**Kick-off: walking humanoid prototype**

Our inspection service builds its own field equipment. We want to learn whether an adult-size, two-legged robot can work in rooms laid out for people. The control group needs ten robots a year for walking and handling trials, and its technicians will maintain them.

**What it has to do**
- Walk on two legs, with 25 driven axes in the body and six drives in each hand. The control software is being written for that number.
- Stand between 1.5 and 1.9 m tall and reach at least 600 mm from the shoulder, so that it can use ordinary benches and switches.
- Hold 2 kg in each hand at full reach.
- Weigh no more than 65 kg.
- Run on 48 V from its own battery, for at least 30 minutes of walking.
- Carry our standard depth camera, looking ahead: 90 x 25 x 25 mm, with two M3 holes 45 mm apart.

**Where it works**
- Indoors on dry, level floors, at 10 to 30 °C.
- People will steady it: allow for a 300 N sideways push at the shoulders.
- The test bay has an overhead hoist with 6 mm snap hooks. The robot hangs from it whenever it is switched off.

**Safety and service**
- If power fails, the arms stay where they are, and the legs give way slowly.
- Someone walking behind can stop every drive with one hand. The computer must go on recording.
- Every drive's plug can be reached with the robot assembled.

**Money**
- Aim for 70,000 euros a robot in made and bought parts. The design will change often, so spend next to nothing on tools that fit only this robot.

Processes and suppliers are open. Please bring a layout with the torque needed and available at each axis, and tell us plainly where margins are thin.

**Design reasoning**

**1. What the body weighs on each joint**

The limit is 65 kg. I budget 50 kg, but size the legs for 57 kg plus 4 kg in the hands, with each leg taken as 10.5 kg. The hardest steady case is standing on one foot. An arm of about 4 kg held straight out with its load asks 20 N x 0.61 m + 39 N x 0.28 m = 23 N m at the shoulder's roll axis. Held forward, it asks 24 at the pitch axis, which then lies 18 mm farther back.

**2. Sharing out 25 axes**

Six go to each leg (three hip, knee, two ankle), six to each arm (two shoulder, arm yaw, elbow, forearm roll, wrist) and one to the waist. The neck is rigid.

**3. Hips that lean 30 degrees**

The hip pitch drives could lie level in the pelvis. With the same drives and fork, and 47 mm between their facing plugs for the leads, the hip centres would then be 182 mm from the middle. On one foot the roll drive would need 40 kg x 9.81 x 0.182 + 10.5 kg x 9.81 x 0.364 = 109 N m, over its steady 99. Leaning the axes 30 degrees down brings the centres in to 156 mm and the torque to 93 N m. The price is that lifting a leg also turns it, which roll and yaw must correct.

**4. A knee driven from the thigh**

A drive on the knee axis would swing 400 mm below the hip. I put it at 192 mm, which leaves (192/400)² = 23% of its swing inertia. A 40 mm crank and a rod drive equal lugs on the shin, so torque passes one to one. The crank starts 60 degrees above forward, which centres the 120 degree range on the best angle. At full bend the lever is still 19 mm. The peak of 150 N m then loads the rod with 8 kN, or 62 MPa on its 10 x 13 mm bushes, which bear 140.

**5. Two motors for one ankle**

Weight on the toe edge asks 61 kg x 9.81 x 0.12 m = 72 N m. One drive per axis gives 60 at its peak. So both drives sit in the shin, and two rods reach the heel: together they pitch the foot, opposed they roll it. Pitch gets 2 x 60 x 42/44 = 114 N m.

**6. Different gears above and below the waist**

- Hips, knees and waist: 40:1 planetary; ankles 50:1. The large motor gives 2.7 x 40 x 0.92 = 99 N m. A 100:1 gear would cut the knee from 430 to 172 degrees a second.
- Arms: 100:1 strain wave. The small motor gives 0.2 x 100 x 0.65 = 13 N m at the elbow; at 40:1 it would fall short of the 10.5 needed.

The 25 drives come in five diameters, all built as one stack. Each has a crossed-roller output bearing and a magnet on its output, so angles are known at power-on.

| Axis | Needs, N m | Steady / peak |
|---|---|---|
| Hip pitch, both loaded arms out | 48 | 99 / 150 |
| Hip roll, one foot | 93 | 99 / 150 |
| Knee, one foot, bent 43° | 76 | 99 / 150 |
| Hip yaw, one foot, knee bent 43° | 31 | 62 / 120 |
| Waist | acceleration only, to be worked out | 62 / 120 |
| Ankle pitch, toe edge | 72 | 38 / 114 |
| Ankle roll, sole edge | 25 | 22 / 68 |
| Shoulder pitch | 24 | 34 / 60 |
| Shoulder roll | 23 | 24 / 54 |
| Arm yaw, elbow | 10.5 | 13 / 28 |
| Forearm roll, wrist bent | about 3 | 13 / 28 |
| Wrist | 3.3 | 7 / 16 |

**7. Arm joints that close without a press**

Shoulder roll and elbow turn between two cheeks. The crossed-roller bearing locates the joint; a 15 mm ball bearing supports the far side. The disc that closes that side goes in last, when nothing can back the bearing up, and pressing it would load the balls. So its journal is 14.97 mm and slides, with its shoulder 0.3 mm off the ring.

**8. Six drives in each hand**

Five small linear actuators bend four fingers and the thumb; a gear motor swings the thumb. Each finger's end joint follows through a link. At the end of a finger's 40 mm first member, 0.6 N m gives 15 N, or 60 N over four fingers against a 20 N load. Past its knuckle the thumb is one member with a fixed tip.

**9. A cage between waist and hoist**

A 300 N push at the shoulders puts 300 x 0.374 = 112 N m on the waist column's flange, about 0.66 kN on the most loaded of its eight M4 screws. Two closed trusses carry it from there to the side plates. I estimate 50 MPa in them, still to be tested. Each shoulder has an M8 lifting eye for 140 kg. The battery sits low in front, with electronics on shelves above.

**10. A window for the camera**

The camera sits behind a tinted visor that passes its infrared. A foam sleeve keeps its projector's reflection out of the lenses.

**11. Leads, and losing power**

Eleven fused 48 V branches leave one power board. Leads run in open loops across the joints, and windows in the frames give access to the plugs, except in the hands. Every arm drive has a power-off brake: 0.5 x 100 = 50 N m against 24. Leg and waist drives have none; the leg boards short the windings, so the knees sink until a rubber buffer meets a 12 mm hardened pin at 123 degrees. The stop button opens a contactor behind the computer's supply.

**Making ten a year**

- Pelvis, forks, thighs, shins and arm frames: milled from solid, thighs and shins in 7075 and the rest in 6061. Castings would need patterns. Pockets open to the outside and have round corners for the cutter.
- Drive housings, flanges and hubs: turned. Each front housing has its bearing and gear seats bored in one chucking.
- Decks and side plates: laser-cut 6061. Chest and back: bent 5052 sheet.
- Hands, head shells, shelves and battery box: sintered PA12, with pin holes in the hands reamed.
- Visor: printed resin, polished on both faces.
- Soles and pads: cut rubber. Finger tips: moulded, one shape for all ten.
- Bought: motors, gear sets, bearings, brakes, battery, computer, finger actuators.

**Order of assembly**

1. Build each drive as a closed unit.
2. Fit the hip pitch drives to the pelvis, then forks.
3. Bring up each leg, built on its hip carrier; fit the roll drive behind and the hub in front.
4. Fit the waist drive with the pelvis lid, then column, cage floor, battery and shelves.
5. Add shoulder beam, shoulders, arms and head.
6. Route the leads, close back and chest, and store each joint's zero.

For service, the battery comes out forwards once the chest plate and two straps are off and its leads are unplugged.

**Check against the brief**

- 25 body axes, six drives a hand: met. Walking is to be tested; the table holds steady loads only, so a stride's torques have to be worked out first.
- Height: met, 1,700 mm with straight legs, between 1,500 and 1,900.
- Reach: met, about 715 mm to the finger tips, against 600.
- 2 kg at full reach: to be tested. Shoulder roll needs 23 of its steady 24 N m. The arm must be weighed first: over about 4.3 kg, it needs a larger drive there.
- Mass: to be weighed. The budget is 50 kg, and the legs are sized for 57; both are under 65.
- 48 V: met. 30 minutes: to be tested; 576 Wh allows a mean of 1,150 W.
- Camera: mounting met, on its two M3 holes. The picture through the visor is to be tested.
- Dry rooms: met with sealed output bearings. There are no bellows, so it stays out of the wet. Running at 10 and 30 °C is to be tested.
- 300 N push: strength to be tested. Standing still with its feet under its hips, the robot tips at about 70 N (50 x 9.81 x 0.197 / 1.386), so beyond that it must step or be held. Balance at 300 N is therefore missed: with the shoulders 0.593 m above the hip centres, a side step during such a push would ask 93 + 300 x 0.593 = 271 N m of the standing leg's hip roll drive, over its peak of 150, so the tether described under power failure must catch the robot. Whether the drives are quick and strong enough for a side step after a short push has to be worked out.
- Hoist: to be proof-loaded. The eyes take 6 mm hooks, and either alone is rated for 140 kg in a straight lift.
- Power failure: missed as long as there is no tether. I expect the arms to hold and the knees to sink at about 0.5 rad/s, which is to be tested, but nothing then keeps the robot from toppling. So before release, a slack tether on both shoulder eyes must be there to catch it whenever it stands or walks, hung from the hoist or, outside the test bay, from a wheeled frame. The slack, the jolt on the eyes and the frame's footing have to be worked out, and the frame will cost room in doorways.
- Stop: met, on the back, 1.24 m up with straight legs. The computer, fed ahead of the contactor, goes on recording. As in a power failure, the robot may then topple.
- Plugs within reach: to be tried, above all at the hip pitch drives. Missed in the hands, whose drive leads end behind the screwed palm cover: it needs a hatch, unless you allow taking it off.
- 70,000 euros: not costed; quotes are needed. Shared drive parts, milling from solid, sheet and sintered nylon serve it, and apart from drilling jigs and soft jaws the finger-tip mould is the only special tool.

Weak spots:
- Hip roll has 6% in hand on one foot. A loaded arm held out to the free side adds 23 N m, which only its peak torque covers. For how long has to be worked out; until then the software must bar that pose.
- Standing on the toe edge or the side edge of a sole relies on peak torque, which the ankle boards may give for only a second or two. The software must keep steady loads within 63 mm ahead of the ankle, or 37 mm beside it, and closer when both occur at once, as both axes share the same two motors.
- The front hip bearing would see 1 kN if it alone resisted the hip pitch peak (150 / 0.152 m); how it shares that load is untested, and must be worked out against its static rating.
- The feet have no force sensors. Whether balance can do without them is to be settled with your control group.
- Of the body axes, only the knees have mechanical stops. The others must get them before release.
- At full speed and peak torque the eleven branches together would draw 336 A, and the battery gives 80. The computer must hold the total under 80 A, and in steady use under the main breaker's 63, by slowing the drives, so they can't all be quick and strong at once.
- The model still lacks the tether, the palm hatches and all mechanical stops but the knees'.

design.py (build123d, millimetres) builds the pieces and their assembly, and ends with product, the parts list, where each made piece names the folder of its shop programs. Part 1 of 5:

FILE: design.py
"""EIR humanoid prototype: 25 body axes and two hands of six drives, in mid-step on its left foot.

Limbs are drawn for the robot's left (+x) and mirrored for its right. It faces -y.
"""

from collections import defaultdict
from contextlib import contextmanager
from functools import cache
from math import acos, asin, atan2, ceil, cos, degrees, dist, hypot, radians, sin, sqrt, tan
from types import SimpleNamespace as Sizes

from build123d import *


# ---------------------------------------------------------------- fits and threads
PRESS = 0.02  # a pressed shaft over its hole
JOURNAL = 0.006  # k5 in a ball bearing
NIP = 0.03  # what the screws take up on a clamped outer ring; the spacer is faced to suit the bearing
JOURNAL_RELIEF = 0.15  # an output flange's journal ends this far inside its bearing, so that the screws always clamp the inner ring
PIN_PRESS = 0.03  # a hardened pin over its reamed hole, or a bush over its bore
NYLON_PRESS = 0.05  # a knurled pin over its reamed hole; the knurl is left plain
RETAIN, KEY_FLAT = 0.03, 0.7  # a shaft under the hub that is bonded on it, and the depth of its driving flat
SLIP, REGISTER, MILLED_SLIP = 0.04, 0.015, 0.15  # a pilot under its bore, one that centres a gear, and one in a seat too wide for the boring head
DOWEL_PLAY, DOWEL_SLIP = 0.05, 0.03  # in a part that a spigot centres, and round a dowel that is put in by hand
BOND = 0.06  # a glued round seat, across
LEAD_IN = 0.4
PITCH = {2: 0.4, 2.5: 0.45, 3: 0.5, 4: 0.7, 5: 0.8, 6: 1, 8: 1.25}  # ISO 261
CLEAR = {2: 2.4, 2.5: 2.9, 3: 3.4, 4: 4.5, 5: 5.5, 6: 6.6}  # ISO 273
CAP_HEAD = {2: 3.8, 2.5: 4.5, 3: 5.5, 4: 7, 5: 8.5, 6: 10}  # ISO 4762
BUTTON_HEAD = {3: 5.7, 4: 7.6, 5: 9.5, 6: 10.5, 8: 14}  # ISO 7380
SUNK_HEAD = 2.24  # ISO 10642, times the thread
BEARINGS = {"6800": (10, 19, 5), "6802": (15, 24, 5), "6803": (17, 26, 5), "6004": (20, 42, 12)}  # ISO 15

# ---------------------------------------------------------------- pose, in degrees from the straight stance
# Pitch is positive backward, roll inward and yaw outward; elbow and fingers are positive as they bend.
POSE = {
    "left": Sizes(hip_pitch=-29, hip_roll=10.5, hip_yaw=-5, knee=43, shoulder_pitch=12, shoulder_roll=-12.5, arm_yaw=0, elbow=28,
                  forearm=0, wrist=5, finger=22, thumb_swing=10, thumb=35),
    "right": Sizes(hip_pitch=-27, hip_roll=7, hip_yaw=-15, knee=62, shoulder_pitch=3, shoulder_roll=-14, arm_yaw=-2, elbow=39,
                   forearm=0, wrist=0, finger=80, thumb_swing=70, thumb=50),
}

# ---------------------------------------------------------------- actuators
# Front housing, gear ring, motor housing, end shield and cover are one stack, closed by the bolts of `lid`.
# z runs from the mounting face toward the output; front, gear, coil and back are depths behind that face. Bolt circles are count, radius and thread.
# rating: steady and peak N m, and degrees a second. The gears pass 92% (planetary), 90% (compound) or 65% (strain wave), and the driver limits the peak.
def unit(series, name, **sizes):
    """motor, housing and ends name the pieces that it shares with another."""
    return Sizes(**vars(series) | dict.fromkeys(("name", "motor", "housing", "ends"), name) | sizes)


LEG = Sizes(size="Leg", d=120, pilot=(86, 4), lip=71, ring=(60, 76, 8), ring_z=2, nose=13, collar=66, hollow=24, out=(8, 19, 5), keep=(4, 25, 4), keep_length=20,
            dowel=(5, 28), dowel_fit=-PRESS, mount=(8, 56, 4), front=14, gear_d=100, gear_flange=2, gear_bore=90, sun_d=18, boss=11, coil_d=104, coil_bore=74, lid=(4, 56, 4),
            flange=3, rim=6, dome=102, dome_wall=2, cap=16, board=84, board_z=7, board_rim=70, board_screws=(3, 38.5, 2.5), lead_r=24, land_r=19, land_pitch=13.4,
            brake=None, rib_pitch=3, ratio=40)
LONG = unit(LEG, "Knee", gear=(8, 28), coil=(30.5, 51.5), back=54, ribs=(4, 12), rating=(99, 150, 430))  # 28 A at the peak
ROLL = unit(LONG, "Knee", housing="Hip roll", ends="Hip", ribs=(0, 12))  # the hip's roll carries the body on one leg
FLAT = unit(LEG, "Hip", gear=(8, 23), coil=(25.5, 40), back=42, ribs=(0, 0), rating=(62, 120, 430))
SMALL = Sizes(hollow=17, keep_length=12, dowel=(4, 18), dowel_fit=DOWEL_SLIP, gear_flange=3, boss=5, flange=2, rim=2, dome_wall=1.2, cap=17, board=47, board_z=10, board_rim=36,
              board_screws=(2, 20.5, 2), lead_r=21, land_r=17, land_pitch=9.2, brake=(36, 16, 6), ring_z=-1, rib_pitch=4, ratio=-100)
SHOULDER = unit(SMALL, "Shoulder", size="Shoulder", d=94, pilot=(64, 2), lip=58, ring=(50, 61, 5), nose=10.5, collar=54, out=(6, 18, 4), keep=(3, 18, 3), keep_length=16,
                dowel=(4, 24), dowel_fit=-PRESS, mount=(6, 39, 4), front=18, gear_d=70, gear_bore=64, sun_d=61.6, coil_d=84, coil_bore=54, lid=(6, 44.5, 2.5), dome=84,
                gear=(15.5, 23), coil=(25.5, 39), back=46, ribs=(0, 5), rating=(34, 60, 170))
MEDIUM = unit(SMALL, "Medium", size="Medium", d=70, pilot=(52, 2), lip=47, ring=(40, 51, 5), nose=5.5, collar=44, out=(6, 13.5, 3), keep=(3, 13.5, 3),
              mount=(6, 30.5, 3), front=15, gear_d=56, gear_bore=51, sun_d=48.6, coil_d=60, coil_bore=38, lid=(6, 32.5, 2.5), dome=60,
              gear=(12.5, 20), coil=(22.5, 36), back=43, ribs=(0, 3), rating=(24, 54, 170))
ARM = unit(SMALL, "Arm", size="Arm", d=60, pilot=(45, 2), lip=42, ring=(35, 46, 5), nose=5.5, collar=39, out=(6, 13.5, 3), keep=(3, 13.5, 3),
           mount=(6, 26.5, 3), front=13.5, gear_d=48, gear_bore=43, sun_d=40.6, coil_d=50, coil_bore=31, lid=(6, 27.5, 2.5), dome=50,
           gear=(11, 18.5), coil=(21, 32), back=39, ribs=(0, 3), rating=(13, 28, 230))
# The ankle's crank is overhung: at the peak torque it loads the output bearing with 4.1 kN, of 9.1 static. No brake; 12 A at the peak.
ANKLE = unit(MEDIUM, "Ankle", size="Ankle", motor="Medium", d=72, pilot=(56, 2), lip=52, ring=(35, 60, 10), collar=41, out=(6, 14, 4), keep=(3, 14, 3), keep_length=16,
             dowel=(4, 24), dowel_fit=-PRESS, mount=(6, 33, 3), front=20, gear_d=61, gear_bore=56, sun_d=16, boss=6, lid=(6, 33, 2.5),
             gear=(17.5, 30), coil=(32.5, 46), back=48, ratio=50, rating=(20, 60, 500))
FRONT_WALL, SPACER_GAP, SPACER_LIP, RIM_FLOOR, WALL_SLOT = 4, 0.2, 1.5, 2, 6
ROTOR_BEARING, GEAR_SEAT, ROTOR_SEAT, SHAFT_BORE = "6800", 12, 14, 7
SEAL, SEAL_HUB = (15, 21, 3), 25  # between the greased gears and the dry motor, brake and board
GEAR_PILOT, GEAR_PILOT_L, WASHER_GAP = 22, 2.5, 0.6  # the flange's spigot in the gear output, its length, and the room of the wave washer
RING_DOWEL, RING_DOWEL_ANGLE = (3, 12), 15  # two of them take a small gear ring's torque into the front housing, 0.9 kN each at most
RING_SLOT = 0.3  # their slots in the ring are this much longer, along the radius: the pilot alone centres it
DOWEL_OUT = 3  # the dowel through flange and gear output stands out so far, and clocks the link
ENCODER_ROD, ENCODER_HEAD, ENCODER_SEAT, ENCODER_GAP = 6, 14, 3, 2.7  # it brings the output's angle through the hollow shaft, to this far from the board
MAGNET, ROTOR_RING = (4, 2), (24, 2)  # diameter and height of the output's magnet, and of the rotor's
BOARD_T = 1.6
SPIGOT = 1.5  # height of a link's pilot in an output flange, and of an end shield's in its housing
LEG_SOCKET, LEG_SOCKET_R = (20, 9, 16), 28  # XT60 with two signal pins, and its plug
ARM_SOCKET, ARM_SOCKET_R = (14, 10, 5.2), 17.5  # XT30 with two signal pins, at a right angle
ARM_PINS, ARM_PIN_R, ARM_PIN_D = (4.5, -0.5), 15.5, 1.9  # its power pins, 5 apart, and their holes in the board
ARM_PLUG, PLUG_NECK, PLUG_NOSE = (15, 14.5, 7.5), 2.5, (12, 6, 3.6)  # the hood in which the leads in and out are spliced, and what enters the socket
PLUG_END = ARM_SOCKET_R + ARM_SOCKET[1] / 2 + PLUG_NECK + ARM_PLUG[1]
SOCKET_PINS, SOCKET_PIN_D, LAND_D, BRAKE_LAND = (-6, 1.2), 3.6, 2, (16, -12)

# ---------------------------------------------------------------- pelvis; z from its top face
PELVIS_X, PELVIS_Y, PELVIS_H, PELVIS_R = 134, 74, 172, 30  # depth
PELVIS_WALL, BELLY_Z, BELLY_Y, BELLY_R, PELVIS_FLOOR = 6, -104, 50, 60, -167
HIP_TILT, HIP_FACE = 30, (108, -113)  # the pitch axis leaves the hip ring here, outward and down
HIP_RING_D, HIP_RING_T, HIP_RING_SCREW_R, HIP_RING_PILOT = 148, 6, 66.5, (124.5, 2)
LID_X, LID_T, LID_FLANGE, LID_HUMP, WAIST_Z, LID_POCKET = 68, 16, 5, (57, 64), 8, (50.5, 11)
COLUMN_D, COLUMN_FLANGE, COLUMN_TOP, COLUMN_SCREW_R = 74, (96, 6), 41, 42.5
COLUMN_PILOT, COLUMN_DOWEL = (72, 3), (4, 10)  # in the cradle
IMU_SIZE, IMU_SCREW_X = (44, 24, 12), 17

# ---------------------------------------------------------------- leg
HIP_OUT, HIP_DROP = 74, 32  # roll axis from the hip ring, along and under the pitch axis
FORK_Y, FORK_CHEEKS, FORK_R, FORK_TOP, FORK_BASE, FORK_LIP = 76, (8, 6), 65, 74, (2, 20), 32
HUB_D, HUB_SINK, HUB_T, HUB_SCREW_R = 56, 5, 6.5, 22.5
LUG_Y, CARRIER_Z, HIP_PIN = (56, 65), (-31, -23), 16
GUARD_D, GUARD_T, GUARD_RECESS = 126, 6, (102, 3.5)  # the recess lies over the thigh
YAW_FACE = CARRIER_Z[0] - (FLAT.back + FLAT.flange + FLAT.rim)
THIGH_TOP, THIGH, THIGH_X, THIGH_WALL = YAW_FACE - FLAT.nose + 2, 400, 45, 5
THIGH_FRONT, THIGH_WEB, THIGH_EDGE_R, THIGH_LIP = -55, 4.5, 10, -369
KNEE_DRIVE = (7, -192)  # y, z of the knee actuator's axis
KNEE_CRANK, KNEE_CRANK_UP = 40, 60  # crank and shin lugs point this far above forward when the knee is straight
KNEE_ROD = hypot(KNEE_DRIVE[0], THIGH + KNEE_DRIVE[1])
KNEE_LUG = (-KNEE_CRANK * cos(radians(KNEE_CRANK_UP)), KNEE_CRANK * sin(radians(KNEE_CRANK_UP)))
KNEE_PIN, ROD_PIN, ROD_W, ROD_SLOT, KNEE_PIN_SCREW_R, KNEE_PIN_T = 12, 10, 12, 13.2, 9.5, 3
KNEE_HUB_D, KNEE_HUB_BORE, KNEE_HUB_SCREW_R = 84, 62, 36.5
KNEE_BEARING, KNEE_BEARING_X = "6004", -28  # 5 kN static; the rod gives it 4.6 at the peak torque in the deepest squat
THIGH_BRACE = (25, -272)
# A limp shin lands with a hard rubber block on a hardened pin, which bears 15 kN or 870 N m; its y and z from the knee
KNEE_STOP, KNEE_STOP_PIN, KNEE_STOP_ANGLE, KNEE_BUFFER = (-2, 58), (12, 2 * THIGH_X), 123, (34, 12, 8)
ROD_SCALLOP = (160, (83, -112))  # diameter and centre; this hollow in the knee rod's rear edge clears the stop pin while the buffer gives
THIGH_SCALLOP = (90, (53.5, 54 - THIGH))  # diameter and centre; the upper ankle rod's eye passes here in kneeling
SHIN, SHIN_X, SHIN_EAR_X, SHIN_FRONT, SHIN_WEB = 338, 35, (26.8, 38.8), -42, (17, 22)
ANKLE_DRIVE_Z = (-80, -155)
SHIN_COVER = (60, 154, 2, -134)  # width, height, thickness, middle
SHIN_WINDOW = [(-26, -200), (21, -200), (12, -246), (-17, -246)]
ANKLE_CRANK, HEEL, ANKLE_ROD_X, HEEL_X, ANKLE_ROD_BOW = 44, 42, 40, 25, (25, 62)
ANKLE_FORK_X, ANKLE_LUG_Y, ANKLE_CROSS = (11.5, 21), (15.5, 25), (20.8, 28.8, 20)
PITCH_BUSH, ROLL_BUSH = (10, 12, 18, 7), (8, 10, 15, 7.5)  # ISO 3547 flanged bushes in the cross: bore, outside, flange and length; 29 MPa at the peak torque
ANKLE_PIN_END, ANKLE_PIN_FLANGE, ANKLE_PIN_SCREW_R = 4.6, (24, 2.5), 8.3  # the pitch pins end this far from the middle, beside the roll screw
ROLL_THREAD = 8
BALL_JOINT = Sizes(bore=8, ball=16, d=19, width=7, length=16, neck=10.5, face=13, stake=0.5)  # tilts 24 degrees; the ankle asks 20
ANKLE_H, FOOT_X, TOE_Y, HEEL_Y, FOOT_T, SOLE_T = 55, 41, -120, 60, 5, 5
FOOT_TOP = SOLE_T + FOOT_T - ANKLE_H

# ---------------------------------------------------------------- torso; z from the pelvis top
SHOULDER_Z, CAGE_X, SIDE_Y, SIDE_T = 415, 160, 62, 6
CAGE_Z, SHEET_T, BEND_R = (72, 360), 2, 2
CHEST_Y, CHEST_FLAT, CHEST_FOLDS = -115, 80, ((63, 28), (33, 45))  # length and angle of each panel beside the flat
BACK_Y, BACK_FLAT, BACK_FOLDS = 88, 110, ((54, 25),)
DECK_Z, TOP_DECK_Z, DECK_T, CRADLE_Y = 91, 350, 6, 55
CRADLE_CHORD, CRADLE_POST, CRADLE_SILL, CRADLE_STEP = 7, 12, 4, 1  # the trusses stand on the floor with a sill, and are set back from its edge
CRADLE_TIE, CRADLE_FRAME, CRADLE_POST_Y = 9, 9, 37  # height of a truss's top chord, its thickness, and where its post begins
SLOT_PITCH, SLOT_TOP, SLOT_SIZE = 40.5, 311, (138, 27)
BATTERY, BATTERY_Z = (135, 170, 90), 116  # depth
BATTERY_GAP, BATTERY_WALL, BATTERY_PAD = 1.5, 2.5, (8, 60, 2, 0)  # foam strips take up the pack's tolerance
STRAP, STRAP_Z = (10, 1.2), [SLOT_TOP - k * SLOT_PITCH for k in (3.5, 4.5)]  # they lie behind the chest plate's bars
SHELF_Z, SHELF_T, SHELF_RISE, SHELF_POSTS = 230, 6, 60, (135, 48)
HOOD_TOP, HOOD_Y = 408, (-80, -54)
BLOCK, BLOCK_TOP, NECK_BASE_T, NECK_D, NECK_SCREW = 35, 60, 12, 60, 27  # z of the yoke counts from the shoulder axis
HORN_R, HORN_FLARE, HORN_RIB, YOKE_R, YOKE_SCREW_R, HORN_FLANGE = (28, 50.5), (98, 131), (8, 56), 58, 53.5, 7
BRIDGE_T, BRIDGE_SCREW_X = 8, 145
GUSSET_T, GUSSET_TIP, EYE_AT = 38, -155, (7, 87)
BADGE_X, BADGE_KNEE, BADGE_SLOPE, BADGE_RISE = 75, -4, 39, 95
CHIN_Z, HEAD_WALL, HEAD_SEAM = 109, 2.5, 46
EAR_D, EAR_X, EAR_Z, EAR_SEAT = 80, 86, 102, 60
VISOR, VISOR_Z = (127, 65), 107
# z, half width, front, back, x and y of the crease beside the face
HEAD_ROWS = [(0, 59, -82, 48, 30, -75), (28, 72, -87, 68, 42, -75), (60, 84, -91, 86, 55, -72), (102, 87, -93, 96, 67, -63),
             (139, 84, -88, 94, 66, -57), (171, 71, -72, 79, 56, -47), (192, 50, -49, 55, 39, -32), (202, 27, -25, 30, 21, -16),
             (205, 8, -7, 9, 6, -4.5)]
CAMERA, CAMERA_Y, CAMERA_POST_X = (90, 25, 25), -51, 55
PROJECTOR_X, BAFFLE = -12, (23, 19, 16)  # a foam sleeve from its projector to the visor keeps the reflection out of its lenses

# ---------------------------------------------------------------- arm
SHOULDER_X = CAGE_X + GUSSET_T - 5 + SHOULDER.nose  # the pitch actuator's output face
ROLL_OUT, ROLL_DROP, UPPER_ARM = 260 - SHOULDER_X, 18, 232
WALL = 5  # cheeks, ears and floors that carry a small actuator
DISC_D, DISC_T, DISC_SEAT, DISC_EYE, DISC_SCREW_R, GRIP = 65, 3, 46, 14, 27.5, 4.5
IDLER_SLIP, IDLER_FLOAT = 0.03, 0.3  # the idler disc's journal under its bearing's bore (f7), and its shoulder off the inner ring
SLEEVE_D = 68
SHOULDER_YOKE = Sizes(unit=MEDIUM, inner=34, ear_r=36, gap_z=-48, block_z=-58, floor=-93, web=(37, 41))
ELBOW_YOKE = Sizes(unit=ARM, inner=32, ear_r=35, gap_z=-46, block_z=-54, floor=-88, web=None)
ARM_BRACE = (-20, 56)  # y, and z over the elbow
WRIST_DRIVE_Z, FOREARM_Y, FOREARM_RIM, WRIST, WRIST_Y = -138, 28, 3, (10, -232), 16
WRIST_CRANK, WRIST_CRANK_DOWN, WRIST_HORN = 29, 20, (-21, -8)
PIVOT_D, PIVOT_L, PIVOT_M, PIVOT_THREAD, PIVOT_BUSH = 8, 6, 6, 6.5, (10, 5.5)  # shoulder screws, and the bushes that turn on them
LINK_Y = -(FOREARM_Y + ARM.nose + PIVOT_THREAD)
WRIST_LINK = dist((-WRIST_CRANK * cos(radians(WRIST_CRANK_DOWN)), WRIST_DRIVE_Z - WRIST_CRANK * sin(radians(WRIST_CRANK_DOWN))),
                  (WRIST[0] + WRIST_HORN[0], WRIST[1] + WRIST_HORN[1]))
WRIST_LEVERAGE = (0.59, 0.77)  # the wrist's torque to the crank's: least and most over the range
HAND_FLANGE, HAND_Z, CUFF = (54, 9), -34, (46, 10)

# ---------------------------------------------------------------- hand; z from its flange, the palm faces -x
PALM_X, KNUCKLE, FINGER_Y, FINGER_W = -8, (4, -134), (-28.5, -9.5, 9.5, 28.5), 16
FINGERS = ("index", "middle", "ring", "little")
PROXIMAL, DISTAL, TIP_BEND, FINGER_RANGE = 40, 24, 15, 85
LEVER, COUPLER_ARM = 9, (4.5, 4)  # the push rod's pin from the knuckle, and the coupler's pins from their joints
COUPLER = hypot(2 * COUPLER_ARM[0], PROXIMAL)
FINGER_PIN, COUPLER_PIN = 3, 2.5
PIN_HOLES = (FINGER_PIN - NYLON_PRESS, COUPLER_PIN - NYLON_PRESS)
PUSHER, PUSHER_LUG, PUSHER_ROOT, PLAY = (12, 12, 40), 3.5, (5, 55.5), 0.2  # linear actuator, its rear eye, and the pin that it swings on from the knuckle
TIP_PEG, PAD_T = (5, 7, 14), 2  # inside a rubber finger tip, and the rubber on the gripping faces
THUMB_ROOT, THUMB_SLOPE, THUMB_START, METACARPAL, THUMB_PHALANX = (-19, -22, -52), 42, 8, 68, 30
THUMB_MOTOR, THUMB_DRIVE = (10, 12, 30), (6, 3.2)  # its output's diameter, and width across two flats
THUMB_HUB, THUMB_JOURNAL, THUMB_BORE = 8, (9, 4, 4), 9.05  # half the hub's height; its lower journal's diameter and length in hub and cover, 72 N in a firm grip
THUMB_FACE = -THUMB_HUB - PLAY - THUMB_JOURNAL[2] - 0.5  # of the motor, from the middle of the hub
THUMB_LEAD = THUMB_FACE - THUMB_MOTOR[2] + 7.5

# ---------------------------------------------------------------- rubber sleeves in the cables' holes: hole, bore and length
GROMMETS = {"Lead grommet": (4.5, 3.8, 11), "Horn grommet": (25, 23, 4)}  # a finger reaches the socket through the horn's


# ================================================================ sketches and features
SKETCH_PLANES = {"X": Plane.YZ, "Y": Plane.XZ, "Z": Plane.XY}
AXES = {"X": Vector(1, 0, 0), "Y": Vector(0, 1, 0), "Z": Vector(0, 0, 1)}


def polar(r, angle, centre=(0, 0)):
    return centre[0] + r * cos(radians(angle)), centre[1] + r * sin(radians(angle))


def bolt_circle(count, r, centre=(0, 0)):
    """Evenly spaced points, symmetric about the second axis."""
    return [polar(r, {2: 0, 3: 30, 4: 45, 6: 0, 8: 22.5}[count] + 360 * k / count, centre) for k in range(count)]


def corners(u, v, centre=(0, 0)):
    return [(centre[0] + a * u, centre[1] + b * v) for a, b in ((1, 1), (-1, 1), (-1, -1), (1, -1))]


def both_sides(half):
    """A whole outline from its right half, which runs upward."""
    return [*half, *((-p[0], *p[1:]) for p in half[::-1] if p[0])]


def belt(*wheels):
    """Sketch of a belt run anticlockwise round wheels (u, v, r); r = 0 is a corner, r < 0 a hollow."""
    runs = []
    for (u0, v0, r0), (u1, v1, r1) in zip(wheels, wheels[1:] + wheels[:1]):
        way = degrees(atan2(v1 - v0, u1 - u0) - asin(max(-1, min(1, (r1 - r0) / hypot(u1 - u0, v1 - v0)))))
        leave, end = polar(r0, way - 90, (u0, v0)), polar(r1, way - 90, (u1, v1))
        runs.append((leave, end if dist(leave, end) > 1e-4 else leave, way))
    with BuildSketch() as sketch:
        with BuildLine():
            for (u, v, r), (_, reach, before), (leave, end, after) in zip(wheels, runs[-1:] + runs, runs):
                if dist(reach, leave) > 1e-4:
                    wrap = (after - before) % 360 if r > 0 else -((before - after) % 360)
                    ThreePointArc(reach, polar(r, before + wrap / 2 - 90, (u, v)), leave)
                if dist(leave, end) > 1e-4:
                    Line(leave, end)
        make_face()
    return sketch.sketch


def polygon(points, radius=0):
    """Sketch through corners (u, v) or (u, v, fillet radius)."""
    if sum(a[0] * b[1] - a[1] * b[0] for a, b in zip(points, points[1:] + points[:1])) < 0:
        points = points[::-1]
    wheels = []
    for a, b, c in zip(points[-1:] + points, points, points[1:] + points[:1]):
        before, after = atan2(b[1] - a[1], b[0] - a[0]), atan2(c[1] - b[1], c[0] - b[0])
        turn = (degrees(after - before) + 180) % 360 - 180
        r = (b[2] if len(b) > 2 else radius) * (1 if turn > 0 else -1)
        wheels.append((*polar(r / cos(radians(turn / 2)), degrees(before) + turn / 2 + 90, b), r))
    return belt(*wheels)


def rectangle(u0, u1, v0, v1, radius=0):
    return polygon([(u0, v0), (u1, v0), (u1, v1), (u0, v1)], radius)


def circle(d, centre=(0, 0)):
    with BuildSketch() as sketch:
        with Locations(centre):
            Circle(d / 2)
    return sketch.sketch


def oblong(a, b, width):
    return belt((*a, width / 2), (*b, width / 2))


def slot(u, z, width, height):
    a, b = (width - height) / 2 * (width > height), (height - width) / 2 * (height > width)
    return oblong((u - a, z - b), (u + a, z + b), min(width, height))


def arc_slot(r, start, end, width, centre=(0, 0)):
    """Along a circle, between two angles."""
    with BuildSketch() as sketch:
        SlotArc(Edge.make_three_point_arc(*(polar(r, a, centre) for a in (start, (start + end) / 2, end))), width)
    return sketch.sketch


def pad(sketch, axis, start, end, mode=Mode.ADD, at=Location()):
    """Extrudes a sketch along X (drawn in y, z), Y (x, z) or Z (x, y)."""
    start, end = sorted((start, end))
    face = at * Pos(AXES[axis] * start) * SKETCH_PLANES[axis].location * sketch
    extrude(face, end - start, dir=(at * Pos(AXES[axis])).position - at.position, mode=mode)


def pocket(sketch, axis, start, end, at=Location()):
    pad(sketch, axis, start, end, Mode.SUBTRACT, at)


def trim(sketch, axis):
    """Keeps what lies within an outline."""
    pad(sketch, axis, -500, 500, Mode.INTERSECT)


def turned(profile, mode=Mode.ADD, at=Location()):
    """Revolves corners (diameter, z) or (diameter, z, chamfer) about z."""
    flat = [Vector(p[0] / 2, p[1]) for p in profile]
    points = []
    for k, (p, here) in enumerate(zip(profile, flat)):
        sides = (flat[k - 1], flat[(k + 1) % len(flat)])
        points += [here + (q - here).normalized() * p[2] for q in sides] if len(p) > 2 else [here]
    revolve(at * Plane.XZ.location * polygon([(p.X, p.Y) for p in points]), Axis.Z.located(at), mode=mode)


def tube(d, bore, z0, z1, edge=0.3):
    """Profile of a ring or, without a bore, a pin, with its edges broken."""
    inner = [(bore, z1, edge), (bore, z0, edge)] if bore else [(0, z1), (0, z0)]
    return [(d, z0, edge), (d, z1, edge), *inner]


def plain_ring(d, bore, z0, z1):
    """Profile of a bought ring, to its sizes."""
    return [(d, z0), (d, z1), (bore, z1), (bore, z0)]


def spots(face, level, points):
    """Places on the face that looks along "+X", "-Y" and so on, z out of the metal; holes and their screws share them."""
    axis, out = face[1], AXES[face[1]] * (1 if face[0] == "+" else -1)
    return [Plane(SKETCH_PLANES[axis].from_local_coords(p) + AXES[axis] * level, z_dir=out).location for p in points]


def holes(places, profile, below=0):
    """Sinks a hole, given as diameters and depths from its mouth down, at each place."""
    with BuildPart(mode=Mode.PRIVATE) as cutter:
        closed = [(0, profile[0][1]), *profile, *([(0, profile[-1][1])] if profile[-1][0] else [])]
        turned([(d, -below - depth) for d, depth in closed])
    with Locations(*places):
        add(cutter.part, mode=Mode.SUBTRACT)


def drilled(d, depth):
    return [(d, 0), (d, depth)]


def clearance(m, depth):
    return drilled(CLEAR[m], depth)


def countersunk(m, depth):
    return [(SUNK_HEAD * m, 0), (CLEAR[m], (SUNK_HEAD * m - CLEAR[m]) / 2), (CLEAR[m], depth)]


def counterbored(m, sink, depth, room=1):
    return [(CAP_HEAD[m] + room, 0), (CAP_HEAD[m] + room, sink), (CLEAR[m], sink), (CLEAR[m], depth)]


def tapped(m, depth):
    """A blind thread, with the core hole two pitches deeper and the drill's point."""
    core, end = m - PITCH[m], depth + 2 * PITCH[m]
    return [(m, 0), (m, depth), (core, depth), (core, end), (0, end + core / 2 * tan(radians(20)))]


def bearing_seat(name):
    """Bore for an outer ring, N7."""
    return BEARINGS[name][1] - PRESS


def seat(d, depth):
    return [(d + 2 * LEAD_IN, 0), (d, LEAD_IN), (d, depth)]


def mirrored(shape):
    with BuildPart() as part:
        add(shape)
        mirror(about=Plane.YZ, mode=Mode.REPLACE)
    return part.part


@cache
def revolved(*profile):
    with BuildPart() as part:
        turned(profile)
    return part.part


# ================================================================ standard parts
@cache
def make_screw(kind, m, length):
    shank = [(0, -length), (m, -length)]
    head, top = {
        "Cap": lambda: ([(m, 0), (CAP_HEAD[m], 0), (CAP_HEAD[m], m)], m),
        "Button": lambda: ([(m, 0), (BUTTON_HEAD[m], 0), (BUTTON_HEAD[m], 0.1 * m), (1.5 * m, 0.35 * m), (0.85 * m, 0.55 * m)], 0.55 * m),
        "Countersunk": lambda: ([(m, (1 - SUNK_HEAD) * m / 2), (SUNK_HEAD * m, 0)], 0),
        "Tapping": lambda: ([(m, 0), (1.9 * m, 0), (1.9 * m, 0.4 * m), (1.25 * m, 0.83 * m)], 0.83 * m),
    }[kind]()
    with BuildPart() as part:
        turned([*shank, *head, (0, top)])
        pocket(polygon(bolt_circle(6, (0.46 if kind == "Cap" else 0.36) * m)), "Z", top - 0.45 * m, top)
    return part.part


def make_set_screw(m, length):
    """It stands on its tip."""
    with BuildPart() as part:
        turned(tube(m, 0, 0, length, 0.15 * m))
        pocket(polygon(bolt_circle(6, 0.29 * m)), "Z", length - 0.6 * m, length)
    return part.part


def make_race(bore, d, width, outer, split=0.32):
    parting, middle = bore + split * (d - bore) + 0.4 * outer, width / 2
    face, half = (d, 1.05) if outer else (bore, 1)
    return revolved((face, 0), (face, width), (parting, width), (parting, middle + half), (parting + 1.2, middle + half), (parting + 1.2, middle - half), (parting, middle - half), (parting, 0))


def make_dowel(d, length):
    return revolved(*tube(d, 0, 0, length, 0.1 * d))


def make_lug_pin():
    """Tapped at both ends, for the screws whose heads keep it in."""
    return revolved((6, 0), (ROD_PIN, 0, 0.6), (ROD_PIN, 28, 0.6), (6, 28), (6, 19), (0, 19), (0, 9), (6, 9))


def make_grommet(hole, bore, length):
    return revolved(*plain_ring(hole - BOND, bore, 0, length))


def make_shin_grommet():
    """A round sleeve, as it lies in its slot."""
    width, height = SHIN_CABLE_SLOT
    with BuildPart() as part:
        pad(slot(0, 0, width - BOND, height - BOND) - slot(0, 0, width - 2, height - 2), "Z", 0, 2 * SHIN_WEB[1])
    return part.part


def make_standoff(d, m, length):
    """Round spacer, tapped at both ends."""
    return revolved((m, 0), (d, 0), (d, length), (m, length), (m, length - 12), (0, length - 12), (0, 12), (m, 12))


def make_knee_bush():
    return revolved((KNEE_PIN + SLIP, 1, 0.2), (20, 1), (20, 0), (KNEE_PIN + 2 + PIN_PRESS, 0), (KNEE_PIN + 2 + PIN_PRESS, -12, 0.3), (KNEE_PIN + SLIP, -12))


def make_rod_bush():
    return revolved(*tube(ROD_PIN + 2 + PIN_PRESS, ROD_PIN + SLIP, -6.5, 6.5, 0.2))


def make_flanged_bush(bore, d, flange, length):
    """z = 0 is the underside of its flange."""
    return revolved((bore, 1, 0.2), (flange, 1), (flange, 0), (d + PIN_PRESS, 0), (d + PIN_PRESS, 1 - length, 0.3), (bore, 1 - length))


def make_shoulder_screw(length, thread):
    """The origin is where its shoulder seats."""
    return revolved((0, -thread), (PIVOT_M, -thread, 0.5), (PIVOT_M, 0), (PIVOT_D - SLIP, 0), (PIVOT_D - SLIP, length), (13, length), (13, length + 3, 0.6),
                    (4.6, length + 3), (4.6, length), (0, length))


def make_lock_nut():
    """M6, with a nylon insert."""
    with BuildPart() as part:
        pad(polygon(bolt_circle(6, 10 / sqrt(3))), "Z", 0, 5.2)
        turned([(0, 5.2), (9.4, 5.2), (9.4, 7, 0.7), (0, 7)])
        holes(spots("+Z", 7, [(0, 0)]), drilled(6, 7))
    return part.part


def make_pivot_bush():
    """The origin is where its screw's shoulder seats."""
    d, length = PIVOT_BUSH
    return revolved(*tube(d + PIN_PRESS, PIVOT_D, (PIVOT_L - length) / 2, (PIVOT_L + length) / 2, 0.2))


@cache
def make_ball_joint(outer):
    b = BALL_JOINT
    with BuildPart() as part:
        if outer:  # each face has a V-groove, whose outer lip is staked over the eye's chamfer
            face = [(b.d, b.width / 2 - b.stake), (b.d + 2 * b.stake, b.width / 2), (b.d - 0.4, b.width / 2), (b.d - 1.8, b.width / 2 - 0.7), (b.d - 2.6, b.width / 2), (0, b.width / 2)]
            turned([*((d, -z) for d, z in face[::-1]), *face])
            Sphere(b.ball / 2 + 0.03, mode=Mode.SUBTRACT)
            Hole(b.ball / 2 - 0.5)
        else:
            Sphere(b.ball / 2)
            end = b.length / 2  # wide faces, that the screw's preload doesn't sink them into the aluminium
            turned([(0, -end), (b.face, -end), (b.face, 0.5 - end), (b.neck, 1.5 - end), (b.neck, end - 1.5), (b.face, end - 0.5), (b.face, end), (0, end)])
            Hole(b.bore / 2 + 0.03)
    return part.part


@cache
def make_lifting_eye():
    with BuildPart() as part:
        turned([(0, -13), (8, -13, 0.8), (8, 0), (18, 0), (18, 3), (11, 8), (0, 8)])
        with Locations((0, 0, 19)):
            Torus(14, 4, rotation=(90, 0, 0))
    return part.part


@cache
def make_carabiner(gate):
    """Hangs from the origin, the inside of its wide end."""
    with BuildPart() as part:
        path = (Plane.XZ.location * belt((0, -14, 17), (0, -48, 10))).wire()
        with BuildSketch(Plane(path @ 0, z_dir=path % 0)):
            Circle(3)
        sweep(path=path)
        pad(rectangle(0, 30, -44, -3), "Y", -5, 5, Mode.INTERSECT if gate else Mode.SUBTRACT)
    return part.part


# ================================================================ actuators
def pattern(screws):
    return bolt_circle(*screws[:2])


def lid_points(u):
    """The bolts that close the stack lie between those that mount it."""
    return [(y, x) for x, y in pattern(u.lid)]


def through_points(u):
    """A leg actuator's mounting bolts pass through the stack too."""
    return lid_points(u) + pattern(u.mount) * (u.size == "Leg")


def ring_back(u):
    """z of the output bearing's rear face."""
    return u.ring_z - u.ring[2]


def front_seat(u):
    """z of the end of the output flange's spigot, and of the front rotor bearing's rear face."""
    return ring_back(u) - GEAR_PILOT_L


def ring_dowels(u):
    """A leg actuator has none: its twelve M4 bolts hold three times its peak torque."""
    return [polar((u.d + u.gear_d) / 4, angle) for angle in (RING_DOWEL_ANGLE, 180 - RING_DOWEL_ANGLE)] * (u.size != "Leg")


def shield_seat(u):
    """z of the rear rotor bearing's front face, from the housing's end."""
    return SPIGOT - 1 if u.brake else SPIGOT + 2


def inner_face(u):
    """z of the front housing's step; it stays clear, so that the bolts clamp the output bearing through gear ring and spacer."""
    return -FRONT_WALL if u.size == "Leg" else ring_back(u) + SPACER_GAP


def seal_face(u):
    """z of the front of the wall between gears and motor."""
    return -u.gear[1] - 0.5


def head_seat(u):
    """z of the face that the heads of the long bolts bear on."""
    return -u.back - u.flange - RIM_FLOOR


def lid_length(u):
    return 5 * ceil((-head_seat(u) - u.front + 1.5 * u.lid[2] + 1) / 5)


def keep_sink(u):
    """Depth of the counterbores for the screws that hold the gear output to the flange."""
    return u.nose - ring_back(u) - u.keep_length + 2 * (u.keep[2] - 1)


def keyed_bore(d, z0, z1):
    pocket(circle(d) & rectangle(-d, d, -d, d / 2 - KEY_FLAT), "Z", z0, z1)


def socket_places(u):
    """Bus sockets on the driver board, from the housing's end."""
    z = -u.board_z - BOARD_T
    return [Pos(0, y, z) for y in ((LEG_SOCKET_R, -LEG_SOCKET_R) if u.size == "Leg" else (ARM_SOCKET_R,))]


def cooling_grooves(u, motor=True):
    """Both sides and the root diameter of each, from the front."""
    count, middle = u.ribs[motor], -(u.front + u.gear_flange + u.back) / 2 if motor else -u.front / 2
    return [(z + 0.75, z - 0.75, u.d - 1) for k in range(count) for z in [middle - u.rib_pitch * (k - (count - 1) / 2)]]


def ribbed(u, motor):
    return [p for front, rear, root in cooling_grooves(u, motor) for p in ((u.d, front), (root, front), (root, rear), (u.d, rear))]


def lighten_wall(u, z0, z1):
    """Slots between a leg actuator's bolts, beside the gears."""
    for quarter in range(0, 360, 90):
        for middle, half in ((0, 13.5), (33.75, 2.5), (-33.75, 2.5)):
            pocket(arc_slot((u.d + u.gear_d) / 4 - 0.25, quarter + middle - half, quarter + middle + half, WALL_SLOT), "Z", z0, z1)


def front_profile(u):
    bore, step = u.ring[1] - PRESS, (u.gear_d - u.ring[1] + PRESS) / 2
    lead_in = (bore, inner_face(u), LEAD_IN) if step > 2 * LEAD_IN else (bore, inner_face(u) + step)
    return [(u.lip, u.pilot[1]), (u.pilot[0] - SLIP, u.pilot[1], LEAD_IN), (u.pilot[0] - SLIP, 0), (u.d, 0, 0.5), *ribbed(u, False), (u.d, -u.front, 0.3),
            (u.gear_d, -u.front, LEAD_IN), (u.gear_d, inner_face(u)), lead_in, (bore, u.ring_z), (u.lip, u.ring_z)]


def make_front_housing(u):
    """Seats the output bearing and centres the gear ring."""
    with BuildPart() as part:
        turned(front_profile(u))
        if u.size == "Leg":
            holes(spots("+Z", 0, pattern(u.mount)), clearance(u.mount[2], u.front))
            holes(spots("+Z", 0, lid_points(u)), drilled(u.lid[2], u.front))
            lighten_wall(u, -u.front, -3)
        else:
            holes(spots("+Z", 0, pattern(u.mount)), tapped(u.mount[2], 2 * u.mount[2]))
            holes(spots("-Z", -u.front, lid_points(u)), tapped(u.lid[2], lid_length(u) + head_seat(u) + u.front + 1))
            holes(spots("-Z", -u.front, ring_dowels(u)), drilled(RING_DOWEL[0] - PRESS, u.front))
    return part.part


def housing_profile(u):
    face, wall, (land, d, width) = -u.front - u.gear_flange, seal_face(u), SEAL
    hub = wall - width - 0.5
    return [(u.gear_d, face, LEAD_IN), (u.d, face, 0.3), *ribbed(u, True), (u.d, -u.back, 0.5), (u.coil_d + BOND, -u.back, LEAD_IN), (u.coil_d + BOND, hub),
            (land + 3, hub), (land + 3, wall - width), (d, wall - width), (d, wall, LEAD_IN), (u.gear_d, wall)]


def make_housing(u):
    """Holds the stator. Its wall, with the shaft seal, shuts the grease in with the gears."""
    with BuildPart() as part:
        turned(housing_profile(u))
        pocket(circle(u.coil_d + BOND) - circle(SEAL_HUB), "Z", -u.back, -u.coil[0])
        holes(spots("-Z", -u.back, through_points(u)), clearance(u.lid[2], u.back))
        if u.size == "Leg":
            lighten_wall(u, -u.coil[0], 0)
            between = [p for k in range(48) for p in [polar(u.lid[1], 7.5 * k)] if min(dist(p, bolt) for bolt in through_points(u)) > 1]
            holes(spots("-Z", -u.back, between), clearance(u.lid[2], u.back - u.coil[0] - 1))  # to lighten it; the webs between them carry the stator's heat
    return part.part


def make_seal():
    """z = 0 is its open side, toward the grease."""
    land, d, width = SEAL
    return revolved((d + PRESS, 0), (d + PRESS, -width), (land + 1, -width), (land, -1), (land + 0.6, -0.3), (land + 2, -0.3), (land + 2, -2), (d - 2, -2), (d - 2, 0))


def spacer_profile(u):
    front, rear, d = ring_back(u) + NIP, -u.gear[0], u.gear_d - SPACER_GAP
    if u.size != "Leg":
        lip = ring_back(u) - SPACER_LIP
        return [(u.lip, front), (d, front, 0.2), (d, rear, 0.2), (u.gear_bore + 1, rear), (u.gear_bore + 1, lip), (u.lip, lip)]
    recess, rim = u.ring[1] + SPACER_GAP, inner_face(u) - SPACER_GAP
    return [(u.lip, rear), (d, rear, 0.3), (d, rim, 0.3), (recess, rim, 0.3), (recess, front), (u.lip, front)]


def make_bearing_spacer(u):
    """The bolted gear ring presses it on the output bearing's outer ring."""
    with BuildPart() as part:
        turned(spacer_profile(u))
    return part.part


def flange_profile(u):
    _, d, width = BEARINGS[ROTOR_BEARING]
    back, end, floor = ring_back(u) + JOURNAL_RELIEF, front_seat(u), front_seat(u) + width + WASHER_GAP
    return [(u.hollow, u.nose, LEAD_IN), (u.collar - SLIP, u.nose, LEAD_IN), (u.collar - SLIP, u.ring_z), (u.ring[0] + PRESS / 2, u.ring_z), (u.ring[0] + PRESS / 2, back, LEAD_IN),
            (GEAR_PILOT - REGISTER, back), (GEAR_PILOT - REGISTER, end, 0.3), (d + REGISTER, end, 0.3), (d + REGISTER, floor), (ENCODER_HEAD, floor),
            (ENCODER_HEAD, ENCODER_SEAT, LEAD_IN), (u.hollow, ENCODER_SEAT)]


def make_output_flange(u):
    """Its spigot centres the gear output, and the front rotor bearing slides in it. Its own screws and the link's clamp the output bearing's inner ring."""
    thickness = u.nose - ring_back(u)
    with BuildPart() as part:
        turned(flange_profile(u))
        holes(spots("+Z", u.nose, pattern(u.out)), clearance(u.out[2], thickness))
        holes(spots("+Z", u.nose, pattern(u.keep)), counterbored(u.keep[2], keep_sink(u), thickness))
        holes(spots("+Z", u.nose, [(0, u.out[1])]), drilled(u.dowel[0] + u.dowel_fit, thickness))
        for middle in range(0, 360, 90) if u.size == "Leg" else ():  # to lighten it, outside the circle that the link's screws clamp
            pocket(arc_slot(27, middle - 24, middle + 24, 6), "Z", u.ring_z + 1, u.nose)
    return part.part


def dowel_hole(u, face, level, point):
    """In a link, for the dowel of the output flange that it sits on."""
    holes(spots(face, level, [point]), drilled(u.dowel[0] + DOWEL_PLAY, DOWEL_OUT + 0.5))


def make_wave_washer():
    d = BEARINGS[ROTOR_BEARING][1]
    return revolved(*plain_ring(d - 0.4, d - 3.4, 0, WASHER_GAP + 0.2))


def rotor_span(u):
    """z of the rotor's front and of its hub's end."""
    return -u.coil[0] - 2, max(-u.coil[1] + 1, -u.back + shield_seat(u) + 2)


def shaft_profile(u):
    journal, _, width = BEARINGS[ROTOR_BEARING]
    (rotor_front, rotor_end), rear = rotor_span(u), -u.back + shield_seat(u)
    start, end = front_seat(u) + width - 0.5, rear - width - 3
    return [(SHAFT_BORE, start), (journal + JOURNAL, start, LEAD_IN), (journal + JOURNAL, front_seat(u)), (GEAR_SEAT - RETAIN, front_seat(u), 0.2), (GEAR_SEAT - RETAIN, -u.gear[1]),
            (SEAL[0], -u.gear[1]), (SEAL[0], rotor_front, 0.3), (ROTOR_SEAT - RETAIN, rotor_front), (ROTOR_SEAT - RETAIN, rotor_end, 0.2), (GEAR_SEAT - RETAIN, rotor_end),
            (GEAR_SEAT - RETAIN, rear, 0.2), (journal + JOURNAL, rear), (journal + JOURNAL, end, 0.3), (SHAFT_BORE, end)]


def flat_level(d):
    return (d - RETAIN) / 2 - KEY_FLAT


def make_rotor_shaft(u):
    """Hollow and not magnetic. Gear, rotor and brake hub each sit on a flat."""
    rotor_front, rotor_end = rotor_span(u)
    flats = [(GEAR_SEAT, 0, -u.gear[1]), (ROTOR_SEAT, rotor_front, rotor_end), *[(GEAR_SEAT, rotor_end, -u.back)] * (u.ratio < 0)]
    with BuildPart() as part:
        turned(shaft_profile(u))
        for d, start, end in flats:
            pocket(rectangle(-d, d, flat_level(d), d), "Z", start, end)
    return part.part


def magnet_face(u):
    return -u.back - u.board_z + ENCODER_GAP

def rod_profile(u):
    end, top, pocket_d = magnet_face(u), ENCODER_SEAT + 0.8, MAGNET[0] + 0.05
    return [(0, top), (ENCODER_HEAD + 2.5, top), (ENCODER_HEAD + 2.5, ENCODER_SEAT), (ENCODER_HEAD - RETAIN, ENCODER_SEAT), (ENCODER_HEAD - RETAIN, -2.5, LEAD_IN),
            (ENCODER_ROD, -2.5), (ENCODER_ROD, end, 0.2), (pocket_d, end), (pocket_d, end + MAGNET[1]), (0, end + MAGNET[1])]


def make_encoder_rod(u):
    """Aluminium, set in retaining compound; it turns with the output and holds its magnet over the chip, so that the joint's angle is known at power-on."""
    with BuildPart() as part:
        turned(rod_profile(u))
    return part.part


def make_rotor_ring():
    """Multipole magnet on its hub; two Hall sensors read it for commutation."""
    return revolved(*plain_ring(ROTOR_RING[0], BEARINGS[ROTOR_BEARING][0] + 0.05, -ROTOR_RING[1], 0))


def shield_profile(u):
    """z from the housing's end."""
    journal, d, width = BEARINGS[ROTOR_BEARING]
    top, pilot, lip = shield_seat(u), u.dome - 2 * u.dome_wall - SLIP, (journal + d) / 2 + 1
    hub = [(u.brake[0] + BOND, top), (u.brake[0] + BOND, SPIGOT)] if u.brake else [(d + 7, top, 0.3), (d + 7, SPIGOT)]
    step = [(pilot, -u.flange - 1.5, LEAD_IN), (u.board + 2, -u.flange - 1.5), (u.board + 2, -u.board_z)] if pilot > u.board + 4 else [(pilot, -u.board_z, LEAD_IN)]
    return [(lip, top - width), (d - PRESS / 2, top - width), (d - PRESS / 2, top, LEAD_IN), *hub, (u.coil_d + BOND - SLIP, SPIGOT, LEAD_IN), (u.coil_d + BOND - SLIP, 0),
            (u.d, 0), (u.d, -u.flange), (pilot, -u.flange), *step, (u.board_rim, -u.board_z), (u.board_rim, top - width - 1), (lip, top - width - 1)]


def make_end_shield(u):
    with BuildPart() as part:
        turned(shield_profile(u))
        holes(spots("+Z", 0, through_points(u)), clearance(u.lid[2], u.flange))
        board_screws = spots("-Z", -u.board_z, pattern(u.board_screws))
        if u.size == "Leg":  # room for the motor leads, and to lighten it
            pocket(circle(u.coil_d - 4) - circle(BEARINGS[ROTOR_BEARING][1] + 7), "Z", -0.5, SPIGOT)
            for start in (30, 150, 270):
                pocket(arc_slot(40.5, start + 15, start + 105, 13), "Z", -u.board_z, -2.5)
            holes(board_screws, drilled(u.board_screws[2], u.board_z))
            holes(spots("+Z", SPIGOT, [polar(u.lead_r, 30 + 60 * k) for k in range(6)]), drilled(20, 10))
        else:
            inner, outer = 12.5, min(u.dome / 2 - u.dome_wall - 1.5, 28)
            r, gap = (inner + outer) / 2, degrees(asin((outer - inner + 8) / (inner + outer)))
            for start, end in ((0, 180), (180, 270), (270, 360)):  # between the screws and the leads
                pocket(arc_slot(r, start + gap, end - gap, outer - inner), "Z", -u.board_z, -1)
            holes(board_screws, tapped(u.board_screws[2], 5))
            holes(spots("+Z", SPIGOT, [(0, -u.lead_r)]), drilled(GROMMETS["Lead grommet"][0], SPIGOT + u.board_z))
    return part.part


def cover_profile(u):
    inside, top = u.dome - 2 * u.dome_wall, -u.flange
    return [(inside, top, 0.3), (u.d, top), (u.d, top - u.rim, 0.5), (u.dome, top - u.rim), (u.dome, -u.cap, 1), (0, -u.cap), (0, -u.cap + 1.5), (inside, -u.cap + 1.5)]


def make_cover(u):
    with BuildPart() as part:
        turned(cover_profile(u))
        holes(spots("-Z", -u.flange - u.rim, through_points(u)), clearance(u.lid[2], u.rim))
        for x, y in through_points(u) * (u.rim > RIM_FLOOR):  # the heads lie in notches of the rim
            pocket(oblong((x, y), (1.2 * x, 1.2 * y), CAP_HEAD[u.lid[2]] + 1), "Z", -u.flange - u.rim, -u.flange - RIM_FLOOR)
        for at in socket_places(u):
            y = at.position.Y
            if u.size == "Leg":
                pocket(rectangle(-LEG_SOCKET[0] / 2 - 1.5, LEG_SOCKET[0] / 2 + 1.5, y - 6, y + 6, 3), "Z", -u.cap, -u.cap + 2)
            else:
                half, hood_floor = ARM_PLUG[0] / 2 + 1, at.position.Z - ARM_SOCKET[2] + ARM_PLUG[2]
                pocket(rectangle(-half, half, y - ARM_SOCKET[1] / 2 - 1.5, u.d, 3), "Z", -u.cap, hood_floor + 1)
    return part.part


def make_driver_board(u):
    """Three-phase bridge, controller and CAN; the encoder chip and the Hall sensors face their magnets. z = 0 is its underside."""
    with BuildPart() as part:
        pad(circle(u.board), "Z", 0, BOARD_T)
        holes(spots("+Z", BOARD_T, pattern(u.board_screws)), drilled(u.board_screws[2] + 0.2, BOARD_T))
        if u.brake:  # the leads of motor and brake come round its edge
            pocket(oblong((0, -u.lead_r - 0.5), (0, -u.board), 4), "Z", 0, BOARD_T)
            holes(spots("+Z", BOARD_T, [(x, ARM_PIN_R) for x in ARM_PINS]), drilled(ARM_PIN_D, BOARD_T))
        else:
            holes(spots("+Z", BOARD_T, [(x, s * LEG_SOCKET_R) for x in SOCKET_PINS for s in (1, -1)]), drilled(SOCKET_PIN_D, BOARD_T))
            holes(spots("+Z", BOARD_T, [(k * u.land_pitch, -u.land_r) for k in (-1, 0, 1)]), drilled(LAND_D, BOARD_T))
    return part.part


def output_threads(u):
    depth = min(u.boss, 10)
    return [{"male": False, "d": screws[2], "pitch": PITCH[screws[2]], "from": [x, y, ring_back(u)], "to": [x, y, ring_back(u) - depth]}
            for screws in (u.out, u.keep) for x, y in pattern(screws)]


def make_gear_output(u):
    """Planet carrier with its planets, or flexspline; the bore of its boss takes the flange's spigot."""
    top, boss, end = ring_back(u), ring_back(u) - u.boss, -u.gear[1]
    with BuildPart() as part:
        if u.ratio > 0:
            planet, plate = (u.gear_bore - u.sun_d) / 2, boss + 3
            turned([(GEAR_PILOT, top), (u.collar, top), (u.collar, plate), (u.gear_bore - 1, plate), (u.gear_bore - 1, boss), (GEAR_PILOT, boss)])
            for centre in bolt_circle(3, (u.gear_bore - planet) / 2):
                pad(circle(planet - 1, centre), "Z", end, boss)
        else:
            diaphragm, hub = top - SPACER_LIP - 0.5, 2 * u.out[1] + 7
            turned([(GEAR_PILOT, top), (u.collar, top), (u.collar, diaphragm), (u.gear_bore - 0.6, diaphragm), (u.gear_bore - 0.6, end), (u.sun_d + 0.6, end),
                    (u.sun_d + 0.6, diaphragm - 0.6), (hub, diaphragm - 0.6), (hub, boss), (GEAR_PILOT, boss)])
        depth = top - output_threads(u)[0]["to"][2]
        for screws in (u.out, u.keep):
            holes(spots("+Z", top, pattern(screws)), drilled(screws[2], depth))
        dowel_end = u.dowel[1] - DOWEL_OUT - (u.nose - top) + 0.3  # a dowel that slides in stops on the floor of its hole
        holes(spots("+Z", top, [(0, u.out[1])]), drilled(u.dowel[0] + DOWEL_PLAY, dowel_end if u.dowel_fit > 0 else depth))
    return part.part


def make_gear_input(u):
    """Sun gear or wave generator."""
    ends = -u.gear[1], ring_back(u) - u.boss - 1 if u.ratio > 0 else 6 - u.gear[1]
    with BuildPart() as part:
        turned(plain_ring(u.sun_d, 0, *ends))
        keyed_bore(GEAR_SEAT, *ends)
    return part.part


def make_ring_gear(u):
    """Ring gear or circular spline; its flange is bolted between the two housings, and it centres both."""
    (front, rear), pilot, face = u.gear, u.gear_d - REGISTER, -u.front - u.gear_flange
    with BuildPart() as part:
        turned([(u.gear_bore, -front), (pilot, -front), (pilot, -u.front), (u.d, -u.front), (u.d, face), (pilot, face), (pilot, -rear), (u.gear_bore, -rear)])
        holes(spots("+Z", -u.front, through_points(u)), clearance(u.lid[2], u.gear_flange))
        for x, y in ring_dowels(u):
            ends = [polar(side * RING_SLOT / 2, degrees(atan2(y, x)), (x, y)) for side in (-1, 1)]
            pocket(oblong(*ends, RING_DOWEL[0] + REGISTER), "Z", face, -u.front)
    return part.part


def make_stator(u):
    """Lamination stack with its potted winding; z = 0 is its front."""
    return revolved(*plain_ring(u.coil_d, u.coil_bore, u.coil[0] - u.coil[1], 0))


def make_rotor(u):
    """Magnet ring on a webbed hub; z = 0 is the stator's front."""
    (front, hub_end), rear, d, hub = (z + u.coil[0] for z in rotor_span(u)), u.coil[0] - u.coil[1] + 1, u.coil_bore - 1, ROTOR_SEAT + 4
    with BuildPart() as part:
        turned([(0, front), (d, front), (d, rear), (d - 9, rear), (d - 9, front - 2.5), (hub, front - 2.5), (hub, hub_end), (0, hub_end)])
        keyed_bore(ROTOR_SEAT, hub_end, front)
    return part.part


def make_brake(u, hub):
    """Power-off brake; z from its seat in the end shield."""
    d, bore, width = u.brake
    with BuildPart() as part:
        turned(plain_ring(bore - 0.6, 0, 0.8, width + 1) if hub else plain_ring(d, bore, 0, width))
        if hub:
            keyed_bore(GEAR_SEAT, 0, width + 1)
    return part.part


def make_leg_socket():
    w, h, tall = LEG_SOCKET
    with BuildPart() as part:
        pad(rectangle(-w / 2, w / 2, -h / 2, h / 2, 1.5), "Z", -tall, 0)
        pocket(rectangle(-1, 1, h / 2 - 1, h), "Z", -tall, -1)  # key
    return part.part


def plug_nose(play=0):
    """Section of an XT30 plug; two cut corners key it."""
    x, z = PLUG_NOSE[0] / 2 + play, PLUG_NOSE[2] / 2 + play
    return Pos(0, -ARM_SOCKET[2] / 2) * polygon([(-x, -z), (x - 1, -z), (x, 1 - z), (x, z - 1), (x - 1, z), (-x, z)])


def make_arm_socket():
    """z = 0 lies on the board; it is open toward +y."""
    w, d, tall = ARM_SOCKET
    with BuildPart() as part:
        pad(rectangle(-w / 2, w / 2, -d / 2, d / 2, 0.5), "Z", -tall, 0)
        pocket(plug_nose(0.02), "Y", d / 2 - PLUG_NOSE[1] - 0.5, d / 2)
    return part.part


def make_arm_plug():
    """In its socket's frame. The hood takes two 6 mm cables side by side, and stands over the board's edge."""
    (w, length, t), (neck, d, tall) = ARM_PLUG, ARM_SOCKET
    with BuildPart() as part:
        pad(rectangle(-w / 2, w / 2, -tall, t - tall, 2), "Y", d / 2 + PLUG_NECK, d / 2 + PLUG_NECK + length)
        pad(rectangle(-neck / 2, neck / 2, -tall, 0, 2), "Y", d / 2, d / 2 + PLUG_NECK)
        pad(plug_nose(), "Y", d / 2 - PLUG_NOSE[1], d / 2)
    return part.part


# ================================================================ pelvis
HIP_AXIS = Pos(HIP_FACE[0], 0, HIP_FACE[1]) * Rot(0, HIP_TILT, 0)  # x along the left pitch axis, from the hip ring's outer face
HIP_AXES = (HIP_AXIS, Rot(0, 0, 180) * HIP_AXIS)
HIP_RING_POINTS = [polar(HIP_RING_SCREW_R, a) for a in (0, 45, 135, 180, 225, 315)]
LID_SCREWS = spots("+Z", LID_FLANGE, [(x, y) for x in (-62, -21, 21, 62) for y in (PELVIS_WALL / 2 - PELVIS_Y, PELVIS_Y - PELVIS_WALL / 2)])
IMU_SCREWS = spots("-Z", -PELVIS_H, [(-IMU_SCREW_X, 0), (IMU_SCREW_X, 0)])
BREAKER_SCREWS = spots("+Z", 3, [(x, PELVIS_WALL / 2 - PELVIS_Y) for x in (-100, -78)])


def make_pelvis():
    inner_y = PELVIS_Y - PELVIS_WALL
    with BuildPart() as part:
        pad(rectangle(-PELVIS_X, PELVIS_X, -PELVIS_Y, PELVIS_Y, PELVIS_R), "Z", -PELVIS_H, 0)
        trim(polygon(both_sides([(BELLY_Y, -PELVIS_H), (PELVIS_Y, BELLY_Z, BELLY_R), (PELVIS_Y, 0)])), "X")
        # The hollow steps in behind the hip seats, which stay 12 thick
        for x, y, depth, r in ((PELVIS_X - 4, inner_y, 40, 25), (121, inner_y, 55, 15), (112, inner_y, 70, 11), (103, inner_y, 85, 11), (94, inner_y, 100, 11), (85, 65, 116, 11)):
            pocket(rectangle(-x, x, -y, y, r), "Z", -depth, 0)
        pocket(rectangle(-121, 121, -38, 38, 11), "Z", -70, 0)  # the second step stops short of the seats' bores, where it would run out to an edge
        for axis in HIP_AXES:
            pocket(rectangle(-200, 200, -200, 200), "X", -HIP_RING_T, 200, axis)
            holes([axis * p for p in spots("+X", -HIP_RING_T, [(0, 0)])], [*seat(HIP_RING_PILOT[0], HIP_RING_PILOT[1] + 0.5), (LONG.d + 1, HIP_RING_PILOT[1] + 0.5), (LONG.d + 1, 76)])
            holes([axis * p for p in spots("+X", -HIP_RING_T, HIP_RING_POINTS)], tapped(5, 8))
        for side in (1, -1):
            pocket(rectangle(side * 23, side * 84, -92, -20, 6.5), "Y", -PELVIS_Y, 0)
            pocket(polygon([(side * 10, -92), (side * 88, -92), (side * 102, -60), (side * 102, -16), (side * 10, -16)], 6.5), "Y", 0, PELVIS_Y)
        pocket(rectangle(-52, 52, PELVIS_FLOOR, -112, 10.5), "Y", -PELVIS_Y, PELVIS_Y)
        for side in (1, -1):
            pocket(rectangle(-46, 46, side * 20, side * 42, 10.5), "Z", -PELVIS_H, PELVIS_FLOOR + 5)
        holes(spots("-Y", -PELVIS_Y, both_sides([(19, -84), (19, -30), (16, -16)])), drilled(3.2, PELVIS_WALL))
        holes(LID_SCREWS, tapped(3, 8), below=LID_FLANGE)
        holes(BREAKER_SCREWS, tapped(3, 8), below=3)
        holes(IMU_SCREWS, clearance(3, PELVIS_H + PELVIS_FLOOR))
    return part.part


def make_pelvis_lid():
    """Carries the waist actuator."""
    with BuildPart() as part:
        pad(rectangle(-LID_X, LID_X, -LID_HUMP[1], LID_HUMP[1], 45), "Z", 0, LID_T)
        trim(polygon(both_sides([(LID_X, 0), (LID_X, LID_FLANGE), (LID_HUMP[0], LID_T)])), "Y")
        pad(rectangle(-LID_X, LID_X, -PELVIS_Y, PELVIS_Y, 8), "Z", 0, LID_FLANGE)
        holes(spots("-Z", 0, [(0, 0)]), drilled(FLAT.d + 1, WAIST_Z))
        holes(spots("-Z", WAIST_Z, [(0, 0)]), seat(FLAT.pilot[0], LID_T - WAIST_Z))
        holes(spots("+Z", LID_T, pattern(FLAT.mount)), drilled(FLAT.mount[2], LID_T - WAIST_Z))
        holes(LID_SCREWS, clearance(3, LID_FLANGE))
        for middle in range(0, 360, 45):
            pocket(arc_slot(LID_POCKET[0], middle - 9, middle + 9, LID_POCKET[1]), "Z", WAIST_Z, LID_T - 2.5)
    return part.part
